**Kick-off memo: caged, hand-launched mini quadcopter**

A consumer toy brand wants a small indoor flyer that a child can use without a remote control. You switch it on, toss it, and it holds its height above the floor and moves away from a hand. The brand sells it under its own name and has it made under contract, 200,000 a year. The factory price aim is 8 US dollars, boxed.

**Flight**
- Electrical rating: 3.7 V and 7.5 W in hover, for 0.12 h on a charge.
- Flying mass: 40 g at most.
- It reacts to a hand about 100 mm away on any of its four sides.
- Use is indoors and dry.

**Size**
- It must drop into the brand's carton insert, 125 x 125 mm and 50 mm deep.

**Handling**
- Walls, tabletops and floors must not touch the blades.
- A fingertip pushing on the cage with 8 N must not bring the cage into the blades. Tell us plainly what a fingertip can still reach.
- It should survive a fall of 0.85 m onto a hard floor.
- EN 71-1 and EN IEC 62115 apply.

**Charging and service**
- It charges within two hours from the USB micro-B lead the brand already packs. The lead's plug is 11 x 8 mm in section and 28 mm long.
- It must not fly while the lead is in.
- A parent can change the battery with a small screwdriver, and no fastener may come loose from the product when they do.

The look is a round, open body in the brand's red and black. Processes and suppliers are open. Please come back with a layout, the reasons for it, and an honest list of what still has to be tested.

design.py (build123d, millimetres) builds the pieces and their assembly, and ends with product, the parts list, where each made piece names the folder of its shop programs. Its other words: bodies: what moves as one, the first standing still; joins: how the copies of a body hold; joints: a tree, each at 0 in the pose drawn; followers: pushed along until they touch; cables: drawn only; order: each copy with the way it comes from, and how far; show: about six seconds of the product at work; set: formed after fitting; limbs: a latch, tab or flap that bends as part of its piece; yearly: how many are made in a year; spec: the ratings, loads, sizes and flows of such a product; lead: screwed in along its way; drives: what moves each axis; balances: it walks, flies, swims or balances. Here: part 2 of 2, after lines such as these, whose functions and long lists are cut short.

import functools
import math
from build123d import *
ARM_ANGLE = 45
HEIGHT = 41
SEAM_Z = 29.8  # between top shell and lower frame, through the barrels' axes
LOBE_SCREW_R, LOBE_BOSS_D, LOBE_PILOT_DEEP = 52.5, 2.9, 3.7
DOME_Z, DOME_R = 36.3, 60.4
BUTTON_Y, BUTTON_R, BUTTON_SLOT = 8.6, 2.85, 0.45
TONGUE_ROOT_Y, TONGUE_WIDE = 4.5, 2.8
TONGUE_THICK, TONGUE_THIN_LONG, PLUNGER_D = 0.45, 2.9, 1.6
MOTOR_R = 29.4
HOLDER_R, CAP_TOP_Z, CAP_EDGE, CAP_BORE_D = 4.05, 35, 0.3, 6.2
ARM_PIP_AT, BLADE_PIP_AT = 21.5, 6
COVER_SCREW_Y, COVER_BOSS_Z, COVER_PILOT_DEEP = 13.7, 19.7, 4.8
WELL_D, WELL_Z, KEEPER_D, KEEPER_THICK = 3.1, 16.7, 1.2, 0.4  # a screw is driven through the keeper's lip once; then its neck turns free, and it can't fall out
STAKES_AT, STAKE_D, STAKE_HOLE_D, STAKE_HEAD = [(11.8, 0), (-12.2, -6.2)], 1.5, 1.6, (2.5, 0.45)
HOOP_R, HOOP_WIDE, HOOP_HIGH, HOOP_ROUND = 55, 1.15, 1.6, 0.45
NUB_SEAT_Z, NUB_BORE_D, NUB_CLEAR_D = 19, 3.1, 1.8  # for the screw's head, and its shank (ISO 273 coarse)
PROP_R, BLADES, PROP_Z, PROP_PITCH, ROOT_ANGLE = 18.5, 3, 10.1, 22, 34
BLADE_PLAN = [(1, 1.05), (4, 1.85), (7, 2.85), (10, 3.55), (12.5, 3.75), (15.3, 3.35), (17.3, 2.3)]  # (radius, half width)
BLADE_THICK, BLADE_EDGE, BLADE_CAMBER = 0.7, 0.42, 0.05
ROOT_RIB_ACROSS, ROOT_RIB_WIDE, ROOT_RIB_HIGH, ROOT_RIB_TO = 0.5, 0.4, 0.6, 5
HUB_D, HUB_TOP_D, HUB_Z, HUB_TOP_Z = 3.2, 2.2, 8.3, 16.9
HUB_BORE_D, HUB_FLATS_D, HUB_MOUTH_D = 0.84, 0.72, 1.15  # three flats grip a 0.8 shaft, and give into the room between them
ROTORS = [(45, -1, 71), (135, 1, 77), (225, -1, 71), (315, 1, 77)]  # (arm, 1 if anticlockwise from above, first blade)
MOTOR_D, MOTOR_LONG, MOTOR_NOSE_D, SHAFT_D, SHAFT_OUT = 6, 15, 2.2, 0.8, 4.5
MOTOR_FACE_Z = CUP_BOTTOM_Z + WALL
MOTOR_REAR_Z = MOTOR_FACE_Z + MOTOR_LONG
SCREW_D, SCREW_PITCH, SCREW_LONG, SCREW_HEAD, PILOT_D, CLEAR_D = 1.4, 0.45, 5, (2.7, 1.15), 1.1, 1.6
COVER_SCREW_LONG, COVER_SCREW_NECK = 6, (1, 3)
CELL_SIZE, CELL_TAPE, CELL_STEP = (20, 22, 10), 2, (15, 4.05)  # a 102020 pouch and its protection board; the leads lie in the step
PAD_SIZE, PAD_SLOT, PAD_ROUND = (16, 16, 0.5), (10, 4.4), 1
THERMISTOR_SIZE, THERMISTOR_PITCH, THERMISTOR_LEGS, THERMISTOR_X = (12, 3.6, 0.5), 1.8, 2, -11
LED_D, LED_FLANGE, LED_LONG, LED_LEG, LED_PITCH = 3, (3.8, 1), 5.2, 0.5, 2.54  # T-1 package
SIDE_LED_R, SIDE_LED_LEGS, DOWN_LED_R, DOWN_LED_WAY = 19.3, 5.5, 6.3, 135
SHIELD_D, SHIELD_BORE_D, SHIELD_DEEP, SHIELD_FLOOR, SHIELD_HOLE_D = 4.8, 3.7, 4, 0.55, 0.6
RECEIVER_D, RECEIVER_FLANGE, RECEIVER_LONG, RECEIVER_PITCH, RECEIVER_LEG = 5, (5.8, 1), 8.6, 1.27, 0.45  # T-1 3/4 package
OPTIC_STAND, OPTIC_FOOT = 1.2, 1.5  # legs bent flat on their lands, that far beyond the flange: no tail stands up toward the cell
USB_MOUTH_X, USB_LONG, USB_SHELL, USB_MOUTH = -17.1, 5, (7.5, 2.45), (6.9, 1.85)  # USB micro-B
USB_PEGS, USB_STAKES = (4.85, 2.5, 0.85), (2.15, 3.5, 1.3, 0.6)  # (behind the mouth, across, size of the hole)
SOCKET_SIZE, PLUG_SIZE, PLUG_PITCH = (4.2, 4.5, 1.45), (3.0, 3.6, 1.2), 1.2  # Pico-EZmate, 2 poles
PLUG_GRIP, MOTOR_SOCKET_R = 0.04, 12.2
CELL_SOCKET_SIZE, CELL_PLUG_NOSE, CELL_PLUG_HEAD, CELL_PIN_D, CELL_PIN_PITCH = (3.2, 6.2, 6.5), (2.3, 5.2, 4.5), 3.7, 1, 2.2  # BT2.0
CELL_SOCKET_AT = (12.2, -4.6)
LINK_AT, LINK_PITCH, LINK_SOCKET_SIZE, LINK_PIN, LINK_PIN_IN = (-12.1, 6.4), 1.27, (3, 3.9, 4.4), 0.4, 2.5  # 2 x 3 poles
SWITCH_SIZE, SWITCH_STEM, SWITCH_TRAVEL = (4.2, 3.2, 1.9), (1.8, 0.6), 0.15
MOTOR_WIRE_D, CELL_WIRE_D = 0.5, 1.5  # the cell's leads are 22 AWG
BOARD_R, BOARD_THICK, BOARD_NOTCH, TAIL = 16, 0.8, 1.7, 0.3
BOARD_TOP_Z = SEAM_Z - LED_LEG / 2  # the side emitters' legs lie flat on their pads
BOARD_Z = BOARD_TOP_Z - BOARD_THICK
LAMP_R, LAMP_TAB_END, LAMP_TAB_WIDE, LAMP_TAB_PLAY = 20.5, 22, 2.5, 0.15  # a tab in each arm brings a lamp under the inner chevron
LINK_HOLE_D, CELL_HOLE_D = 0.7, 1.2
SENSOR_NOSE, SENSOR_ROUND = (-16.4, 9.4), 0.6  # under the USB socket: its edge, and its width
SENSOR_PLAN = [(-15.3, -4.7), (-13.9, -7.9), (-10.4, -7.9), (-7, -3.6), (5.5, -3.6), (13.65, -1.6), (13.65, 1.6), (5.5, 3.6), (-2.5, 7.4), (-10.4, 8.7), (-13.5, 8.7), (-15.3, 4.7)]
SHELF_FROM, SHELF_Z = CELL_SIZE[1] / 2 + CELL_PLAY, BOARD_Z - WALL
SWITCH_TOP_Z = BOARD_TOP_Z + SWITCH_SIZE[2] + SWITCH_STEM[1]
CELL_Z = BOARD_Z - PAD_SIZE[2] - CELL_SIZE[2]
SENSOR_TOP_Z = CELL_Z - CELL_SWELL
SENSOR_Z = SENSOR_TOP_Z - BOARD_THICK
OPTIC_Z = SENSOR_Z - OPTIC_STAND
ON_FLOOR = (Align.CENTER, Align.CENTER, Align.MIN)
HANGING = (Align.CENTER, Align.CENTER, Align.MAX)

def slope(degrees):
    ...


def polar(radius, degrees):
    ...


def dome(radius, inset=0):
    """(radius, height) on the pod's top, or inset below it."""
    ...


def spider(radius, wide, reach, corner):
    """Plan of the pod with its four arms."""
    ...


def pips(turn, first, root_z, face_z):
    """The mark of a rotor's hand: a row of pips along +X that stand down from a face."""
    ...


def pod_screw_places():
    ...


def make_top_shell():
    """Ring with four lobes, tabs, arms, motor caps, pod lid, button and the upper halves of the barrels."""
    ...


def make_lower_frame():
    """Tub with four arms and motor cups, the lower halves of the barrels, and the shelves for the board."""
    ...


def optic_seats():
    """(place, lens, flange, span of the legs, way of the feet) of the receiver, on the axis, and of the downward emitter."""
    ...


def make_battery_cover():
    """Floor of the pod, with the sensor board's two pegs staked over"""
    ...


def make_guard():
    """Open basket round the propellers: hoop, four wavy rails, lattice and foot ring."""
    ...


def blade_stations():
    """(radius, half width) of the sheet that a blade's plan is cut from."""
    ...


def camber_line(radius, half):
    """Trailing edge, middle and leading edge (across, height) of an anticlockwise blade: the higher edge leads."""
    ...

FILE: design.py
def blade():
    with BuildPart() as wing:
        for radius, half in blade_stations():
            line = camber_line(radius, half)
            tall = math.hypot(1, (line[2][1] - line[0][1]) / (2 * half))
            faces = [[(y, z + side * tall * thick / 2) for (y, z), thick in zip(line, (BLADE_EDGE, BLADE_THICK, BLADE_EDGE))] for side in (1, -1)]
            with BuildSketch(Plane.YZ.offset(radius)):
                with BuildLine():
                    ThreePointArc(*faces[0])
                    Line(faces[0][2], faces[1][2])
                    ThreePointArc(*faces[1][::-1])
                    Line(faces[1][0], faces[0][0])
                make_face()
        loft()
        edge = [(r, -half) for r, half in BLADE_PLAN] + [(PROP_R, 0)] + BLADE_PLAN[::-1]
        with BuildSketch():
            with BuildLine():
                Spline(edge)
                Polyline(edge[-1], (0, 0), edge[0])
            make_face()
        extrude(amount=HUB_TOP_Z, dir=(0, 0, 1), mode=Mode.INTERSECT)
        # Two ribs on the root run out into the upper face
        for across in (ROOT_RIB_ACROSS, -ROOT_RIB_ACROSS):
            middle_z = PROP_Z + across * slope(ROOT_ANGLE)
            with BuildSketch(Plane.XZ.offset(-across)):
                Polygon((1, middle_z), (ROOT_RIB_TO, middle_z + 0.2), (ROOT_RIB_TO, middle_z + 0.45), (1, middle_z + BLADE_THICK / 2 + ROOT_RIB_HIGH), align=None)
            extrude(amount=ROOT_RIB_WIDE / 2, both=True)
    return wing.part


def blade_pips(turn):
    middle_z = camber_line(BLADE_PIP_AT, BLADE_PLAN[2][1])[1][1]
    return [pip.rotate(Axis.Z, 360 / BLADES * k) for k in range(BLADES) for pip in pips(turn, BLADE_PIP_AT, middle_z, middle_z - BLADE_THICK / 2 - 0.1)]


@functools.cache
def plain_propeller():
    """Anticlockwise, without its mark."""
    waist_z = 2 * PROP_Z - HUB_Z
    with BuildPart() as propeller:
        with BuildSketch(Plane.XZ) as hub:
            Polygon((0, HUB_Z), (HUB_D / 2 - 0.05, HUB_Z), (HUB_D / 2, PROP_Z), (HUB_D / 2 - 0.05, waist_z), (HUB_TOP_D / 2, HUB_TOP_Z),
                    (HUB_MOUTH_D / 2, HUB_TOP_Z), (0, HUB_TOP_Z - HUB_MOUTH_D / 2 / slope(30)), align=None)
            fillet(hub.vertices().group_by(Axis.Y)[0].sort_by(Axis.X)[-1], 0.5)
        revolve(axis=Axis.Z)
        with BuildSketch(Plane.XY.offset(MOTOR_FACE_Z - SHAFT_OUT)):  # the shaft's end stops on the bore's floor
            Circle(HUB_BORE_D / 2)
            RegularPolygon(HUB_FLATS_D / 2, 3, major_radius=False, mode=Mode.INTERSECT)
        extrude(amount=SHAFT_OUT, mode=Mode.SUBTRACT)
        with PolarLocations(0, BLADES):
            add(blade())
    return propeller.part


@functools.cache
def make_propeller_ccw():
    with BuildPart() as propeller:
        add(plain_propeller())
        add(blade_pips(1))
    return propeller.part


@functools.cache
def make_propeller_cw():
    with BuildPart() as propeller:
        add(plain_propeller())
        mirror(about=Plane.XZ, mode=Mode.REPLACE)
        add(blade_pips(-1))
    return propeller.part


# ---------------------------------------------------------------- Boards and small made pieces


def board_notches():
    return [(side * x, y) for x, y in pod_screw_places() for side in (1, -1)]


def link_pins():
    return GridLocations(LINK_PITCH, LINK_PITCH, 2, 3)


def cell_pins():
    return GridLocations(0, CELL_PIN_PITCH, 1, 2)


def make_flight_board():
    with BuildPart() as board:
        with BuildSketch():
            add(spider(BOARD_R, LAMP_TAB_WIDE, LAMP_TAB_END, 1), rotation=ARM_ANGLE)
            for x, y in board_notches():
                with Locations((x, y + math.copysign(1.5, y))):
                    SlotCenterToCenter(3, BOARD_NOTCH, rotation=90, mode=Mode.SUBTRACT)
            with Locations(LINK_AT), link_pins():
                Circle(LINK_HOLE_D / 2, mode=Mode.SUBTRACT)
            with Locations(CELL_SOCKET_AT), cell_pins():
                Circle(CELL_HOLE_D / 2, mode=Mode.SUBTRACT)
        extrude(amount=BOARD_THICK)
    return board.part


def usb_feet(foot):
    return Locations(*[(USB_MOUTH_X + foot[0], side * foot[1]) for side in (1, -1)])


def make_sensor_board():
    """Lies in the cover, under the cell: USB socket and link on top, receiver and downward emitter below."""
    with BuildPart() as board:
        with BuildSketch() as plan:
            Polygon(*SENSOR_PLAN, (SENSOR_NOSE[0], SENSOR_NOSE[1] / 2), (SENSOR_NOSE[0], -SENSOR_NOSE[1] / 2), align=None)
            fillet(plan.vertices(), SENSOR_ROUND)
            with Locations(*STAKES_AT):
                Circle(STAKE_HOLE_D / 2, mode=Mode.SUBTRACT)
            with Locations(LINK_AT), link_pins():
                Circle(LINK_HOLE_D / 2, mode=Mode.SUBTRACT)
            with usb_feet(USB_PEGS):
                Circle(USB_PEGS[2] / 2, mode=Mode.SUBTRACT)
            with usb_feet(USB_STAKES):
                SlotOverall(*USB_STAKES[2:], mode=Mode.SUBTRACT)
        extrude(amount=BOARD_THICK)
    return board.part


def pad_outline():
    x, y, slot_x, slot_y = PAD_SIZE[0] / 2, PAD_SIZE[1] / 2, PAD_SLOT[0] - PAD_SIZE[0] / 2, PAD_SLOT[1] / 2
    return [(-x, -y), (x, -y), (x, y), (-x, y), (-x, slot_y), (slot_x, slot_y), (slot_x, -slot_y), (-x, -slot_y)]


def make_cell_pad():
    """Foam tape, sticky on both faces, with a slot for the thermistor."""
    with BuildPart() as pad:
        with BuildSketch() as plan:
            Polygon(*pad_outline(), align=None)
            fillet(plan.vertices(), PAD_ROUND)
        extrude(amount=PAD_SIZE[2])
    return pad.part


def make_light_shield():
    """Black boot, drawn on over the legs and stretched on the flange: it shuts in an emitter's back and sides."""
    with BuildPart() as shield:
        with Locations((0, 0, -SHIELD_FLOOR)):
            Cylinder(SHIELD_D / 2, SHIELD_FLOOR + SHIELD_DEEP, align=ON_FLOOR)
        Cylinder(SHIELD_BORE_D / 2, SHIELD_DEEP, align=ON_FLOOR, mode=Mode.SUBTRACT)
        with GridLocations(LED_PITCH, 0, 2, 1):
            Cylinder(SHIELD_HOLE_D / 2, SHIELD_FLOOR, align=HANGING, mode=Mode.SUBTRACT)
    return shield.part


# ---------------------------------------------------------------- Bought units


def make_motor_can():
    """Front face on z = 0, shaft toward +z."""
    with BuildPart() as can:
        Cylinder(MOTOR_D / 2, MOTOR_LONG, align=HANGING)
        fillet(can.edges().group_by(Axis.Z)[-1], 0.4)
        Cylinder(MOTOR_NOSE_D / 2, 0.5, align=ON_FLOOR)
        with Locations((0, 0, -MOTOR_LONG)):
            Cylinder(MOTOR_D / 2 - 0.5, 0.4, align=ON_FLOOR, mode=Mode.SUBTRACT)  # the brush cap lies inside the rim
        with Locations((0, 0, 0.5)):
            Cylinder(SHAFT_D / 2 + 0.03, MOTOR_LONG - 1.5, align=HANGING, mode=Mode.SUBTRACT)
    return can.part


def make_motor_shaft():
    with BuildPart() as shaft:
        with Locations((0, 0, SHAFT_OUT)):
            Cylinder(SHAFT_D / 2, SHAFT_OUT + MOTOR_LONG - 3, align=HANGING)
        chamfer(shaft.edges().group_by(Axis.Z)[-1], 0.1)
    return shaft.part


def tapping_screw(long):
    with BuildPart() as screw:
        Cylinder(SCREW_D / 2, long, align=HANGING)
        chamfer(screw.edges().group_by(Axis.Z)[0], 0.5)
        Cylinder(SCREW_HEAD[0] / 2, SCREW_HEAD[1], align=ON_FLOOR)
        fillet(screw.edges().group_by(Axis.Z)[-1], 0.45)
        with Locations((0, 0, SCREW_HEAD[1])), PolarLocations(0, 2, 0, 180):
            Box(1.5, 0.35, 0.7, align=HANGING, mode=Mode.SUBTRACT)
    return screw.part


def make_screw():
    return tapping_screw(SCREW_LONG)


def make_cover_screw():
    with BuildPart() as screw:
        add(tapping_screw(COVER_SCREW_LONG))
        with BuildSketch():
            Circle(SCREW_D)
            Circle(COVER_SCREW_NECK[0] / 2, mode=Mode.SUBTRACT)
        extrude(amount=-COVER_SCREW_NECK[1], mode=Mode.SUBTRACT)
    return screw.part


def make_cell():
    with BuildPart() as cell:
        with Locations((0, -CELL_TAPE / 2)):
            Box(CELL_SIZE[0], CELL_SIZE[1] - CELL_TAPE, CELL_SIZE[2], align=ON_FLOOR)
        fillet(cell.edges().filter_by(Axis.Y), 1.5)
        fillet(cell.faces().sort_by(Axis.Y)[0].edges(), 0.7)
    return cell.part


def make_cell_protection():
    """The cell's end, with its protection board under tape."""
    with BuildPart() as tape:
        with Locations((0, (CELL_SIZE[1] - CELL_TAPE) / 2)):
            Box(CELL_SIZE[0], CELL_TAPE, CELL_SIZE[2], align=ON_FLOOR)
        fillet(tape.edges().filter_by(Axis.Y), 1.5)
        fillet(tape.faces().sort_by(Axis.Y)[-1].edges(), 0.4)
        with Locations((CELL_SIZE[0] / 2, 0)):
            Box(CELL_STEP[0], 2 * CELL_SIZE[1], CELL_STEP[1], align=(Align.MAX, Align.CENTER, Align.MIN), mode=Mode.SUBTRACT)
    return tape.part


def make_thermistor():
    """Hangs from the board at z = 0, its film toward +x."""
    with BuildPart() as film:
        Box(*THERMISTOR_SIZE, align=(Align.MIN, Align.CENTER, Align.MAX))
        with GridLocations(0, THERMISTOR_PITCH, 1, 2):
            Box(THERMISTOR_LEGS, 0.5, 0.2, align=(Align.MAX, Align.CENTER, Align.MAX))
    return film.part


def domed_package(diameter, flange, long, legs, pitch, leg_long, leg, foot=0):
    """A leaded epoxy package: flange on z = 0, dome toward +z, legs in a row along x, their feet bent toward +y."""
    with BuildPart() as package:
        Cylinder(diameter / 2, long, align=ON_FLOOR)
        fillet(package.edges().group_by(Axis.Z)[-1], diameter / 2 - 0.05)
        Cylinder(flange[0] / 2, flange[1], align=ON_FLOOR)
        with GridLocations(pitch, 0, legs, 1):
            Box(leg, leg, leg_long, align=HANGING)
            if foot:
                with Locations((0, 0, -leg_long)):
                    Box(leg, flange[0] / 2 + foot, leg, align=(Align.CENTER, Align.MIN, Align.MIN))
    return package.part


def make_side_emitter():
    return domed_package(LED_D, LED_FLANGE, LED_LONG, 2, LED_PITCH, SIDE_LED_LEGS, LED_LEG)


def make_down_emitter():
    return domed_package(LED_D, LED_FLANGE, LED_LONG, 2, LED_PITCH, OPTIC_STAND, LED_LEG, OPTIC_FOOT)


def make_receiver():
    return domed_package(RECEIVER_D, RECEIVER_FLANGE, RECEIVER_LONG, 3, RECEIVER_PITCH, OPTIC_STAND, RECEIVER_LEG, OPTIC_FOOT)


def make_usb_socket():
    """Lies on the board at z = 0, drawn where it sits, with its mouth toward -x."""
    with BuildPart() as socket:
        for (wide, thick), long, mode in ((USB_SHELL, USB_LONG, Mode.ADD), (USB_MOUTH, 3.8, Mode.SUBTRACT)):
            with BuildSketch(Plane.YZ.offset(USB_MOUTH_X)) as outline:
                with Locations((0, USB_SHELL[1] / 2)):
                    Rectangle(wide, thick)
                chamfer(outline.vertices().group_by(Axis.Y)[0], 0.7)
            extrude(amount=long, mode=mode)
        with Locations((USB_MOUTH_X + 2.3, 0, USB_SHELL[1] / 2 + 0.3)):
            Box(3, 5, 0.6)  # contact tongue
        with Locations((0, 0, -BOARD_THICK - TAIL)):
            with usb_feet(USB_PEGS):
                Box(0.3, 0.6, BOARD_THICK + TAIL + 0.2, align=ON_FLOOR)
            with usb_feet(USB_STAKES):
                Box(0.9, 0.3, BOARD_THICK + TAIL + 0.9, align=ON_FLOOR)
    return socket.part


def make_link_socket():
    """Stands on the board at z = 0."""
    with BuildPart() as socket:
        Box(*LINK_SOCKET_SIZE, align=ON_FLOOR)
        with link_pins():
            Box(LINK_PIN, LINK_PIN, BOARD_THICK + TAIL, align=HANGING)
            with Locations((0, 0, LINK_SOCKET_SIZE[2])):
                Box(LINK_PIN - PLUG_GRIP, LINK_PIN + 0.1, LINK_PIN_IN + 0.5, align=HANGING, mode=Mode.SUBTRACT)
                Cone(LINK_PIN / 3, LINK_PITCH / 2 - 0.05, 0.6, align=HANGING, mode=Mode.SUBTRACT)
    return socket.part


def make_link_header():
    """Stands on the board at z = 0; its raised body and the link socket together span the cell's depth."""
    high = BOARD_Z - SENSOR_TOP_Z - LINK_SOCKET_SIZE[2]
    with BuildPart() as header:
        Box(*LINK_SOCKET_SIZE[:2], high, align=ON_FLOOR)
        with link_pins(), Locations((0, 0, -BOARD_THICK - TAIL)):
            Box(LINK_PIN, LINK_PIN, BOARD_THICK + TAIL + high + LINK_PIN_IN, align=ON_FLOOR)
    return header.part


def cell_plug_nose(less):
    """Two cut corners key it."""
    with BuildPart() as nose:
        with BuildSketch(Plane.XY.offset(CELL_SOCKET_SIZE[2])) as plan:
            Rectangle(CELL_PLUG_NOSE[0] - less, CELL_PLUG_NOSE[1])
            chamfer(plan.vertices().group_by(Axis.Y)[0], 0.7)
        extrude(amount=-CELL_PLUG_NOSE[2])
    return nose.part


def make_cell_socket():
    """Stands on the board at z = 0."""
    with BuildPart() as socket:
        Box(*CELL_SOCKET_SIZE, align=ON_FLOOR)
        add(cell_plug_nose(PLUG_GRIP), mode=Mode.SUBTRACT)
        with cell_pins():
            Cylinder(CELL_PIN_D / 2, BOARD_THICK + TAIL, align=HANGING)
    return socket.part


def make_cell_plug():
    """Drawn where it sits in its socket; the leads leave its head toward +y."""
    with BuildPart() as plug:
        with Locations((0, 0, CELL_SOCKET_SIZE[2])):
            Box(*CELL_SOCKET_SIZE[:2], CELL_PLUG_HEAD, align=ON_FLOOR)
        add(cell_plug_nose(0))
    return plug.part


def make_lead_socket():
    """Low two-pole socket; the plug drops in from above and its wires leave toward +y."""
    with BuildPart() as socket:
        with Locations((0, 0.25)):
            Box(*SOCKET_SIZE, align=ON_FLOOR)
        with Locations((0, 0.25 + (SOCKET_SIZE[1] - PLUG_SIZE[1]) / 2, SOCKET_SIZE[2] - PLUG_SIZE[2])):
            Box(PLUG_SIZE[0] - PLUG_GRIP, *PLUG_SIZE[1:], align=ON_FLOOR, mode=Mode.SUBTRACT)
            with Locations((0.5, 0.3)):
                Box(PLUG_SIZE[0] - 0.4, 1, PLUG_SIZE[2], align=ON_FLOOR, mode=Mode.SUBTRACT)  # keyway
    return socket.part


def make_lead_plug():
    """Drawn where it sits in its socket."""
    with BuildPart() as plug:
        with Locations((0, 0.25 + (SOCKET_SIZE[1] - PLUG_SIZE[1]) / 2, SOCKET_SIZE[2] - PLUG_SIZE[2])):
            Box(*PLUG_SIZE, align=ON_FLOOR)
            with Locations((0.5, 0.3)):
                Box(PLUG_SIZE[0] - 0.4, 1, PLUG_SIZE[2], align=ON_FLOOR)  # key
    return plug.part


def make_switch():
    with BuildPart() as switch:
        Box(*SWITCH_SIZE, align=ON_FLOOR)
        with Locations((0, 0, SWITCH_SIZE[2])):
            Cylinder(SWITCH_STEM[0] / 2 + 0.05, 0.6 + SWITCH_TRAVEL, align=HANGING, mode=Mode.SUBTRACT)
    return switch.part


def make_switch_stem():
    with BuildPart() as stem:
        with Locations((0, 0, SWITCH_SIZE[2] - 0.6)):
            Cylinder(SWITCH_STEM[0] / 2, SWITCH_STEM[1] + 0.6, align=ON_FLOOR)
    return stem.part


# ---------------------------------------------------------------- Places

TURNED = Rot(0, 0, ARM_ANGLE)
FLIPPED = Rot(180, 0, 0)
UNDER = Rot(0, 180, 0)
MOTOR_PLACES = {hand: [Pos(*polar(MOTOR_R, arm), MOTOR_FACE_Z) * FLIPPED for arm, turn, _ in ROTORS if turn == hand] for hand in (1, -1)}
PROP_PLACES = {hand: [Pos(*polar(MOTOR_R, arm)) * Rot(0, 0, first) for arm, turn, first in ROTORS if turn == hand] for hand in (1, -1)}
SIDE_LED_PLACES = [Plane((*polar(SIDE_LED_R, way), SEAM_Z), x_dir=(*polar(1, way + 90), 0), z_dir=(*polar(1, way), 0)).location for way in (0, 90, 180, 270)]
RECEIVER_PLACE, DOWN_LED_PLACE = [Pos(*at, OPTIC_Z) * Rot(0, 0, way + 90) * FLIPPED for at, *_, way in optic_seats()]
SOCKET_PLACES = [Pos(*polar(MOTOR_SOCKET_R, arm), BOARD_TOP_Z) * Rot(0, 0, arm - 90) for arm, _, _ in ROTORS]
CELL_SOCKET_PLACE = Pos(*CELL_SOCKET_AT, BOARD_Z) * UNDER
SCREW_PLACES = [Pos(*at, z) * FLIPPED for at, z in [(p, SHELF_Z) for p in pod_screw_places()] + [(polar(LOBE_SCREW_R, arm), NUB_SEAT_Z) for arm, _, _ in ROTORS]]

if __name__ == "__main__":
    assembly = Compound(children=[
        TURNED * make_lower_frame(),  # Lower frame-1
        TURNED * make_top_shell(),  # Top shell-1
        TURNED * make_guard(),  # Guard-1
        Pos(0, 0, 0) * make_battery_cover(),  # Battery cover-1
        *[place * make_propeller_cw() for place in PROP_PLACES[-1]],  # Propeller CW
        *[place * make_propeller_ccw() for place in PROP_PLACES[1]],  # Propeller CCW
        *[place * make_motor_can() for place in MOTOR_PLACES[-1]],  # Motor can CW
        *[place * make_motor_can() for place in MOTOR_PLACES[1]],  # Motor can CCW
        *[place * make_motor_shaft() for place in MOTOR_PLACES[-1]],  # Motor shaft CW
        *[place * make_motor_shaft() for place in MOTOR_PLACES[1]],  # Motor shaft CCW
        Pos(0, 0, BOARD_Z) * make_flight_board(),  # Flight board-1
        Pos(0, BUTTON_Y, BOARD_TOP_Z) * make_switch(),  # Switch-1
        Pos(0, BUTTON_Y, BOARD_TOP_Z) * make_switch_stem(),  # Switch stem-1
        *[place * make_side_emitter() for place in SIDE_LED_PLACES],  # Side emitter
        *[place * make_light_shield() for place in SIDE_LED_PLACES],  # Light shield
        *[place * make_lead_socket() for place in SOCKET_PLACES],  # Lead socket
        *[place * make_lead_plug() for place in SOCKET_PLACES],  # Lead plug
        Pos(*LINK_AT, BOARD_Z) * UNDER * make_link_socket(),  # Link socket-1
        Pos(THERMISTOR_X, 0, BOARD_Z) * make_thermistor(),  # Thermistor-1
        CELL_SOCKET_PLACE * make_cell_socket(),  # Cell socket-1
        CELL_SOCKET_PLACE * make_cell_plug(),  # Cell plug-1
        Pos(0, 0, BOARD_Z - PAD_SIZE[2]) * make_cell_pad(),  # Cell pad-1
        Pos(0, 0, CELL_Z) * make_cell(),  # Cell-1
        Pos(0, 0, CELL_Z) * make_cell_protection(),  # Cell protection-1
        Pos(0, 0, SENSOR_Z) * make_sensor_board(),  # Sensor board-1
        Pos(0, 0, SENSOR_TOP_Z) * make_usb_socket(),  # USB socket-1
        Pos(*LINK_AT, SENSOR_TOP_Z) * make_link_header(),  # Link header-1
        RECEIVER_PLACE * make_receiver(),  # Receiver-1
        DOWN_LED_PLACE * make_down_emitter(),  # Down emitter-1
        *[place * make_screw() for place in SCREW_PLACES],  # Screw
        *[Pos(0, side * COVER_SCREW_Y, WELL_Z) * FLIPPED * make_cover_screw() for side in (1, -1)],  # Cover screw
    ])


def motor_lead(arm, side, finish):
    """Out of the motor's rear, through the cap's nose, down into the arm's clip, and past the lamp to the plug."""
    bend, pair = 3 * MOTOR_WIRE_D, MOTOR_WIRE_D / 2
    rear, clip_z, plug_z = MOTOR_REAR_Z + 0.4, BOARD_Z + 0.55, BOARD_TOP_Z + SOCKET_SIZE[2] - PLUG_SIZE[2] / 2
    drop, inward, down = MOTOR_R - HOLDER_R, (-1, 0), (0, -1)
    way = [(MOTOR_R - 0.8, pair, rear, inward), (drop + bend, pair, rear, inward), (drop, pair, rear - bend, down), (drop, pair, clip_z + bend, down),
           (drop - bend, pair, clip_z, inward), (LAMP_R + 0.6, PLUG_PITCH / 2, plug_z - 0.2, inward), (MOTOR_SOCKET_R + 2.5, PLUG_PITCH / 2, plug_z, inward)]
    place = lambda along, across: [a + side * b for a, b in zip(polar(along, arm), polar(across, arm + 90))]
    return {"d": MOTOR_WIRE_D, "finish": finish, "through": [["frame", [*place(along, across), z], [*polar(out, arm), up]] for along, across, z, (out, up) in way]}


def cell_lead(level, finish):
    """28 long: along the step at the cell's end, round its corner, and back to the plug, whose head lies at the tub's mouth."""
    z = BOARD_Z - CELL_SOCKET_SIZE[2] - CELL_PLUG_HEAD / 2 + level * CELL_PIN_PITCH / 2
    bend, turn_x, y = 3 * CELL_WIRE_D, CELL_SIZE[0] / 2 - 1, (CELL_SIZE[1] - CELL_TAPE) / 2 + 0.1
    way = [(CELL_SIZE[0] / 2 - CELL_STEP[0], y, (1, 0)), (turn_x, y, (1, 0)), (turn_x + bend, y - bend, (0, -1)),
           (CELL_SOCKET_AT[0], CELL_SOCKET_AT[1] + CELL_SOCKET_SIZE[1] / 2, (0, -1))]
    return {"d": CELL_WIRE_D, "finish": finish, "through": [["frame", [x, y, z], [*heading, 0]] for x, y, heading in way]}


def copies(name, first, last):
    return [f"{name}-{k}" for k in range(first, last + 1)]


UP, DOWN = [0, 0, 1], [0, 0, -1]
BY_ROTOR = lambda name: [f"{name} {hand}-{k}" for k in (1, 2) for hand in ("CW", "CCW")]  # in the order of ROTORS
PROPELLERS, CANS, SHAFTS = BY_ROTOR("Propeller"), BY_ROTOR("Motor can"), BY_ROTOR("Motor shaft")
# CW and CCW are the turn seen from above; a motor's maker names the turn seen on the shaft, which points down
LEAD_COLOURS = {1: ("red plastic", "blue plastic"), -1: ("white plastic", "black plastic")}  # (plus, minus)
MOTOR = "coreless motor 6 x 15, shaft 0.8, 3.7 V, 50000 rpm"
MOTORS = {"CW": MOTOR + ", anticlockwise on the shaft, white and black leads", "CCW": MOTOR + ", clockwise on the shaft, red and blue leads"}
CELL = "lithium polymer pouch cell 102020, 3.7 V, 250 mAh, 30C, with a protection board that opens at 12 A"
SWITCH = "tactile switch PTS810, 4.2 x 3.2 x 2.5, surface mount, 4 N"
EMITTER = "infrared LED 3 mm, 940 nm, 1.3 V 20 mA, 20 degree beam"
RED = "#e8190f plastic"

PRESS_ANGLE = math.degrees(SWITCH_TRAVEL / (BUTTON_Y - TONGUE_ROOT_Y))
SHOW_TURNS = lambda turns: {f"rotor {k}": 360 * n * ROTORS[k - 1][1] for k, n in enumerate(turns, 1)}

product = {
    "name": "L101 caged mini quadcopter",
    "yearly": 200000,
    "pieces": {
        "Top shell": {"folder": "top_shell", "material": "ABS", "finish": RED},
        "Lower frame": {"folder": "lower_frame", "material": "ABS", "finish": RED},
        "Battery cover": {"folder": "battery_cover", "material": "ABS", "finish": "black plastic", "set": True},
        "Guard": {"folder": "guard", "material": "PP", "finish": "black plastic"},
        "Propeller CW": {"folder": "propeller_cw", "material": "PP", "finish": "black plastic"},
        "Propeller CCW": {"folder": "propeller_ccw", "material": "PP", "finish": "black plastic"},
        "Flight board": {"folder": "flight_board", "material": "FR4", "finish": "black"},
        "Sensor board": {"folder": "sensor_board", "material": "FR4", "finish": "black"},
        "Cell pad": {"folder": "cell_pad", "material": "foam", "finish": "black foam"},
        "Light shield": {"folder": "light_shield", "material": "silicone", "finish": "black rubber"},
        **{f"Motor can {hand}": {"bought": motor, "material": "steel, black nickel plated", "finish": "blackened steel", "grams": 1.6} for hand, motor in MOTORS.items()},
        **{f"Motor shaft {hand}": {"bought": motor, "material": "stainless steel", "finish": "steel", "grams": 0.087} for hand, motor in MOTORS.items()},
        "Cell": {"bought": CELL, "material": "foil pouch, lithium polymer", "finish": "silver foil", "grams": 6.6},
        "Cell protection": {"bought": CELL, "material": "circuit board under tape", "finish": "black plastic", "grams": 0.5},
        "Thermistor": {"bought": "thin-film NTC thermistor 10k, B 3435, insulated", "material": "plastic film", "finish": "yellow tape", "grams": 0.02},
        "Switch": {"bought": SWITCH, "material": "plastic and steel", "finish": "steel", "grams": 0.05},
        "Switch stem": {"bought": SWITCH, "material": "plastic", "finish": "black plastic", "grams": 0.005},
        "Side emitter": {"bought": EMITTER, "material": "epoxy, tinned legs", "finish": "black plastic", "grams": 0.07},
        "Down emitter": {"bought": EMITTER, "material": "epoxy, tinned legs", "finish": "black plastic", "grams": 0.07},
        "Receiver": {"bought": "infrared receiver, round 5 mm, end-looking, three legs at 1.27, 38 kHz, 2.7 to 5.5 V", "material": "epoxy, tinned legs", "finish": "black plastic", "grams": 0.22},
        "USB socket": {"bought": "USB micro-B socket 105017, right-angle, four through-hole stakes, 5 V 1.8 A", "material": "steel and plastic", "finish": "steel", "grams": 0.2},
        "Lead socket": {"bought": "Pico-EZmate header 78171, 2 poles, 3 A", "material": "plastic, brass contacts", "finish": "white plastic", "grams": 0.03},
        "Lead plug": {"bought": "Pico-EZmate keyed plug 78172, 2 poles, 3 A, crimped on its leads", "material": "plastic, bronze contacts", "finish": "black plastic", "grams": 0.02},
        "Cell socket": {"bought": "BT2.0 board socket, upright, 2 poles, 9 A, 15 A for 10 s", "material": "plastic, brass contacts", "finish": "white plastic", "grams": 0.25},
        "Cell plug": {"bought": "BT2.0 keyed plug, angled, 2 poles, 9 A, 15 A for 10 s, soldered on its leads", "material": "plastic, brass contacts", "finish": "white plastic", "grams": 0.25},
        "Link socket": {"bought": "pin socket 2 x 3, pitch 1.27, 4.4 high, 1 A", "material": "plastic, bronze contacts", "finish": "black plastic", "grams": 0.08},
        "Link header": {"bought": "raised pin header 2 x 3, pitch 1.27, body 7.1 high, 1 A", "material": "plastic, brass contacts", "finish": "black plastic", "grams": 0.18},
        "Screw": {"bought": "TAPPING 1.4x5"},
        "Cover screw": {"bought": "captive pan-head tapping screw 1.4 x 6, cross recess, necked to 1.0", "material": "steel", "finish": "zinc steel", "grams": 0.09,
                        "threads": [{"male": True, "d": SCREW_D, "pitch": -SCREW_PITCH, "from": [0, 0, -COVER_SCREW_NECK[1]], "to": [0, 0, -COVER_SCREW_LONG]}]},
    },
    "bodies": {
        "frame": ["Lower frame-1"],
        **{f"rotor {k}": list(pair) for k, pair in enumerate(zip(SHAFTS, PROPELLERS), 1)},
        "switch stem": ["Switch stem-1"],
    },
    "joins": [
        ["Top shell-1", "Lower frame-1", "snap"],
        *[[can, "Lower frame-1", "press"] for can in CANS],
        *[[propeller, shaft, "press"] for propeller, shaft in zip(PROPELLERS, SHAFTS)],
        *[[part, "Flight board-1", "solder"] for part in ["Switch-1", "Cell socket-1", "Link socket-1", "Thermistor-1"] + copies("Side emitter", 1, 4) + copies("Lead socket", 1, 4)],
        *[[part, "Sensor board-1", "solder"] for part in ["USB socket-1", "Link header-1", "Receiver-1", "Down emitter-1"]],
        ["Battery cover-1", "Sensor board-1", "stake"],
        *[[shield, emitter, "press"] for shield, emitter in zip(copies("Light shield", 1, 4), copies("Side emitter", 1, 4))],
        *[[plug, socket, "press"] for plug, socket in zip(copies("Lead plug", 1, 4), copies("Lead socket", 1, 4))],
        ["Cell plug-1", "Cell socket-1", "press"],
        ["Cell pad-1", "Flight board-1", "glue"],
        ["Cell-1", "Cell pad-1", "glue"],
    ],
    "joints": [
        *[{"name": f"rotor {k}", "type": "hinge", "on": "frame", "moves": f"rotor {k}", "at": [*polar(MOTOR_R, arm), MOTOR_FACE_Z], "axis": UP} for k, (arm, _, _) in enumerate(ROTORS, 1)],
        {"name": "switch", "type": "slide", "on": "frame", "moves": "switch stem", "at": [0, BUTTON_Y, SWITCH_TOP_Z], "axis": DOWN, "range": [0, SWITCH_TRAVEL]},
    ],
    "limbs": [{"name": "button", "of": "Top shell-1", "box": [[2.25, 2.25, SWITCH_TOP_Z], [9.1, 9.1, DOME_Z + 0.5]],
               "at": [0, TONGUE_ROOT_Y, dome(TONGUE_ROOT_Y, TONGUE_THICK / 2)[1]], "axis": [-1, 0, 0], "range": [0, PRESS_ANGLE]}],
    "followers": [{"joint": "switch", "between": ["Switch stem-1", "button"], "toward": -1}],
    # Direct drive, 0.7 mN m an ampere, 1.2 ohm: 0.75 A at full throttle, 38000 rpm, 12 g of thrust each; the peak is the controller's limit of 1.7 A.
    # Hovering at 34 g takes 0.53 A a motor at 85% duty, 1.8 A from the cell.
    "drives": [{"joint": f"rotor {k}", "by": list(pair), "rated": 0.0005, "peak": 0.0012, "speed": 38000 * 6, "brake": False} for k, pair in enumerate(zip(CANS, SHAFTS), 1)],
    "balances": True,
    # Rails. VBAT: the cell, 3.7 V, 7.5 A, by 22 AWG leads and the 9 A cell plug; the motors take 3 A of it at full throttle and 6.9 A at their peak.
    #   +3V0: regulator U3 from VBAT, 250 mA, for controller U1, inertial sensor U2, pressure sensor U5, emitters and receiver.
    #   VBUS: the USB socket, 5 V, by the link and damping resistor R10; charger U4 gives the cell 180 mA, full in under two hours, and only while the thermistor reads 3 to 45 C.
    # Motors 1 to 4: low-side switches Q1 to Q4 (5 A, flyback diode, gate pull-down), by 3 A plugs 1 to 4 and a pair of leads in each arm.
    #   Each switch stands on a shunt that U1 reads in every pulse: it ramps the start, holds a motor to 1.7 A, and cuts all four after 0.2 s over 1.2 A.
    # Four side emitters hang on outputs of U1. The sensor board has the downward emitter and the shared receiver, by the link;
    #   an output of U1 feeds the receiver, so that the craft draws some 15 uA when it is off.
    # Four blue lamps under the chevrons hang between VBAT and an output of U1, and blink for ready, low cell, charging and full.
    # The button's switch goes to the wake-up input of U1, which starts the craft, unless it senses VBUS, and cuts all four gates. No brakes, no encoders.
    "cables": [
        *[motor_lead(arm, side, finish) for arm, turn, _ in ROTORS for side, finish in zip((1, -1), LEAD_COLOURS[turn])],
        cell_lead(1, "red plastic"),  # to pin 1, plus
        cell_lead(-1, "black plastic"),
    ],
    # Each plug comes on its motor's or cell's leads, and is put in after them
    "order": [
        *[{"group": f"emitter {k + 1}", "steps": [
            {"put": [f"Side emitter-{k + 1}"]},
            {"put": [f"Light shield-{k + 1}"], "from": [*polar(-1, 90 * k), 0], "travel": 12},
        ]} for k in range(4)],
        {"group": "board", "steps": [
            {"put": ["Flight board-1"]},
            {"put": ["Switch-1", "Switch stem-1"], "from": UP, "travel": 10},
            {"put": copies("Lead socket", 1, 4), "from": UP, "travel": 10},
            {"put": ["Cell socket-1", "Link socket-1", "Thermistor-1"], "from": DOWN, "travel": 15},
            *[{"put": [f"@emitter {k}"], "from": UP, "travel": 10} for k in range(1, 5)],
            {"put": ["Cell pad-1"], "from": DOWN, "travel": 15},
        ]},
        {"group": "sensors", "steps": [
            {"put": ["Sensor board-1"]},
            {"put": ["USB socket-1", "Link header-1"], "from": UP, "travel": 10},
            {"put": ["Receiver-1", "Down emitter-1"], "from": DOWN, "travel": 10},
        ]},
        {"group": "cover", "steps": [
            {"put": ["Battery cover-1"]},
            {"put": ["@sensors"], "from": UP, "travel": 20},
        ]},
        {"put": ["Lower frame-1"]},
        *[{"put": list(pair), "from": UP, "travel": 22} for pair in zip(CANS, SHAFTS)],
        {"put": ["@board"], "from": UP, "travel": 22},
        # The leads are pressed into their clips, and each motor's turn is tried against its arm's pips, before the shell goes on
        {"put": copies("Lead plug", 1, 4), "from": UP, "travel": 8},
        {"put": ["Top shell-1"], "from": UP, "travel": 20},
        {"put": copies("Screw", 1, 2), "from": DOWN, "travel": 20},
        {"put": ["Cell-1", "Cell protection-1"], "from": DOWN, "travel": 16},
        {"put": ["Cell plug-1"], "from": DOWN, "travel": 10},
        {"put": ["@cover"], "from": DOWN, "travel": 14},
        *[{"put": [f"Cover screw-{k}"], "from": DOWN, "travel": 12, "lead": SCREW_PITCH, "at": [0, side * COVER_SCREW_Y, WELL_Z]} for k, side in ((1, 1), (2, -1))],
        {"put": PROPELLERS, "from": DOWN, "travel": 10},
        {"put": ["Guard-1"], "from": DOWN, "travel": 25},
        {"put": copies("Screw", 3, 6), "from": DOWN, "travel": 25},
    ],
    "show": [
        {"move": {"button": PRESS_ANGLE}, "seconds": 0.4},
        {"move": {"button": 0}, "light": True, "seconds": 0.4},
        {"move": SHOW_TURNS((2, 2, 2, 2)), "seconds": 1.2},
        {"move": SHOW_TURNS((8, 8, 8, 8)), "seconds": 1.6, "steady": True},
        {"move": SHOW_TURNS((14, 11, 11, 14)), "seconds": 1.2, "steady": True},
        {"move": SHOW_TURNS((17, 17, 17, 17)), "seconds": 1.2, "steady": True},
    ],
    "spec": {"size": [2 * HOOP_R, 2 * HOOP_R, HEIGHT], "grams": 30, "volts": 3.7, "watts": 7.5, "run_hours": 0.12},
}
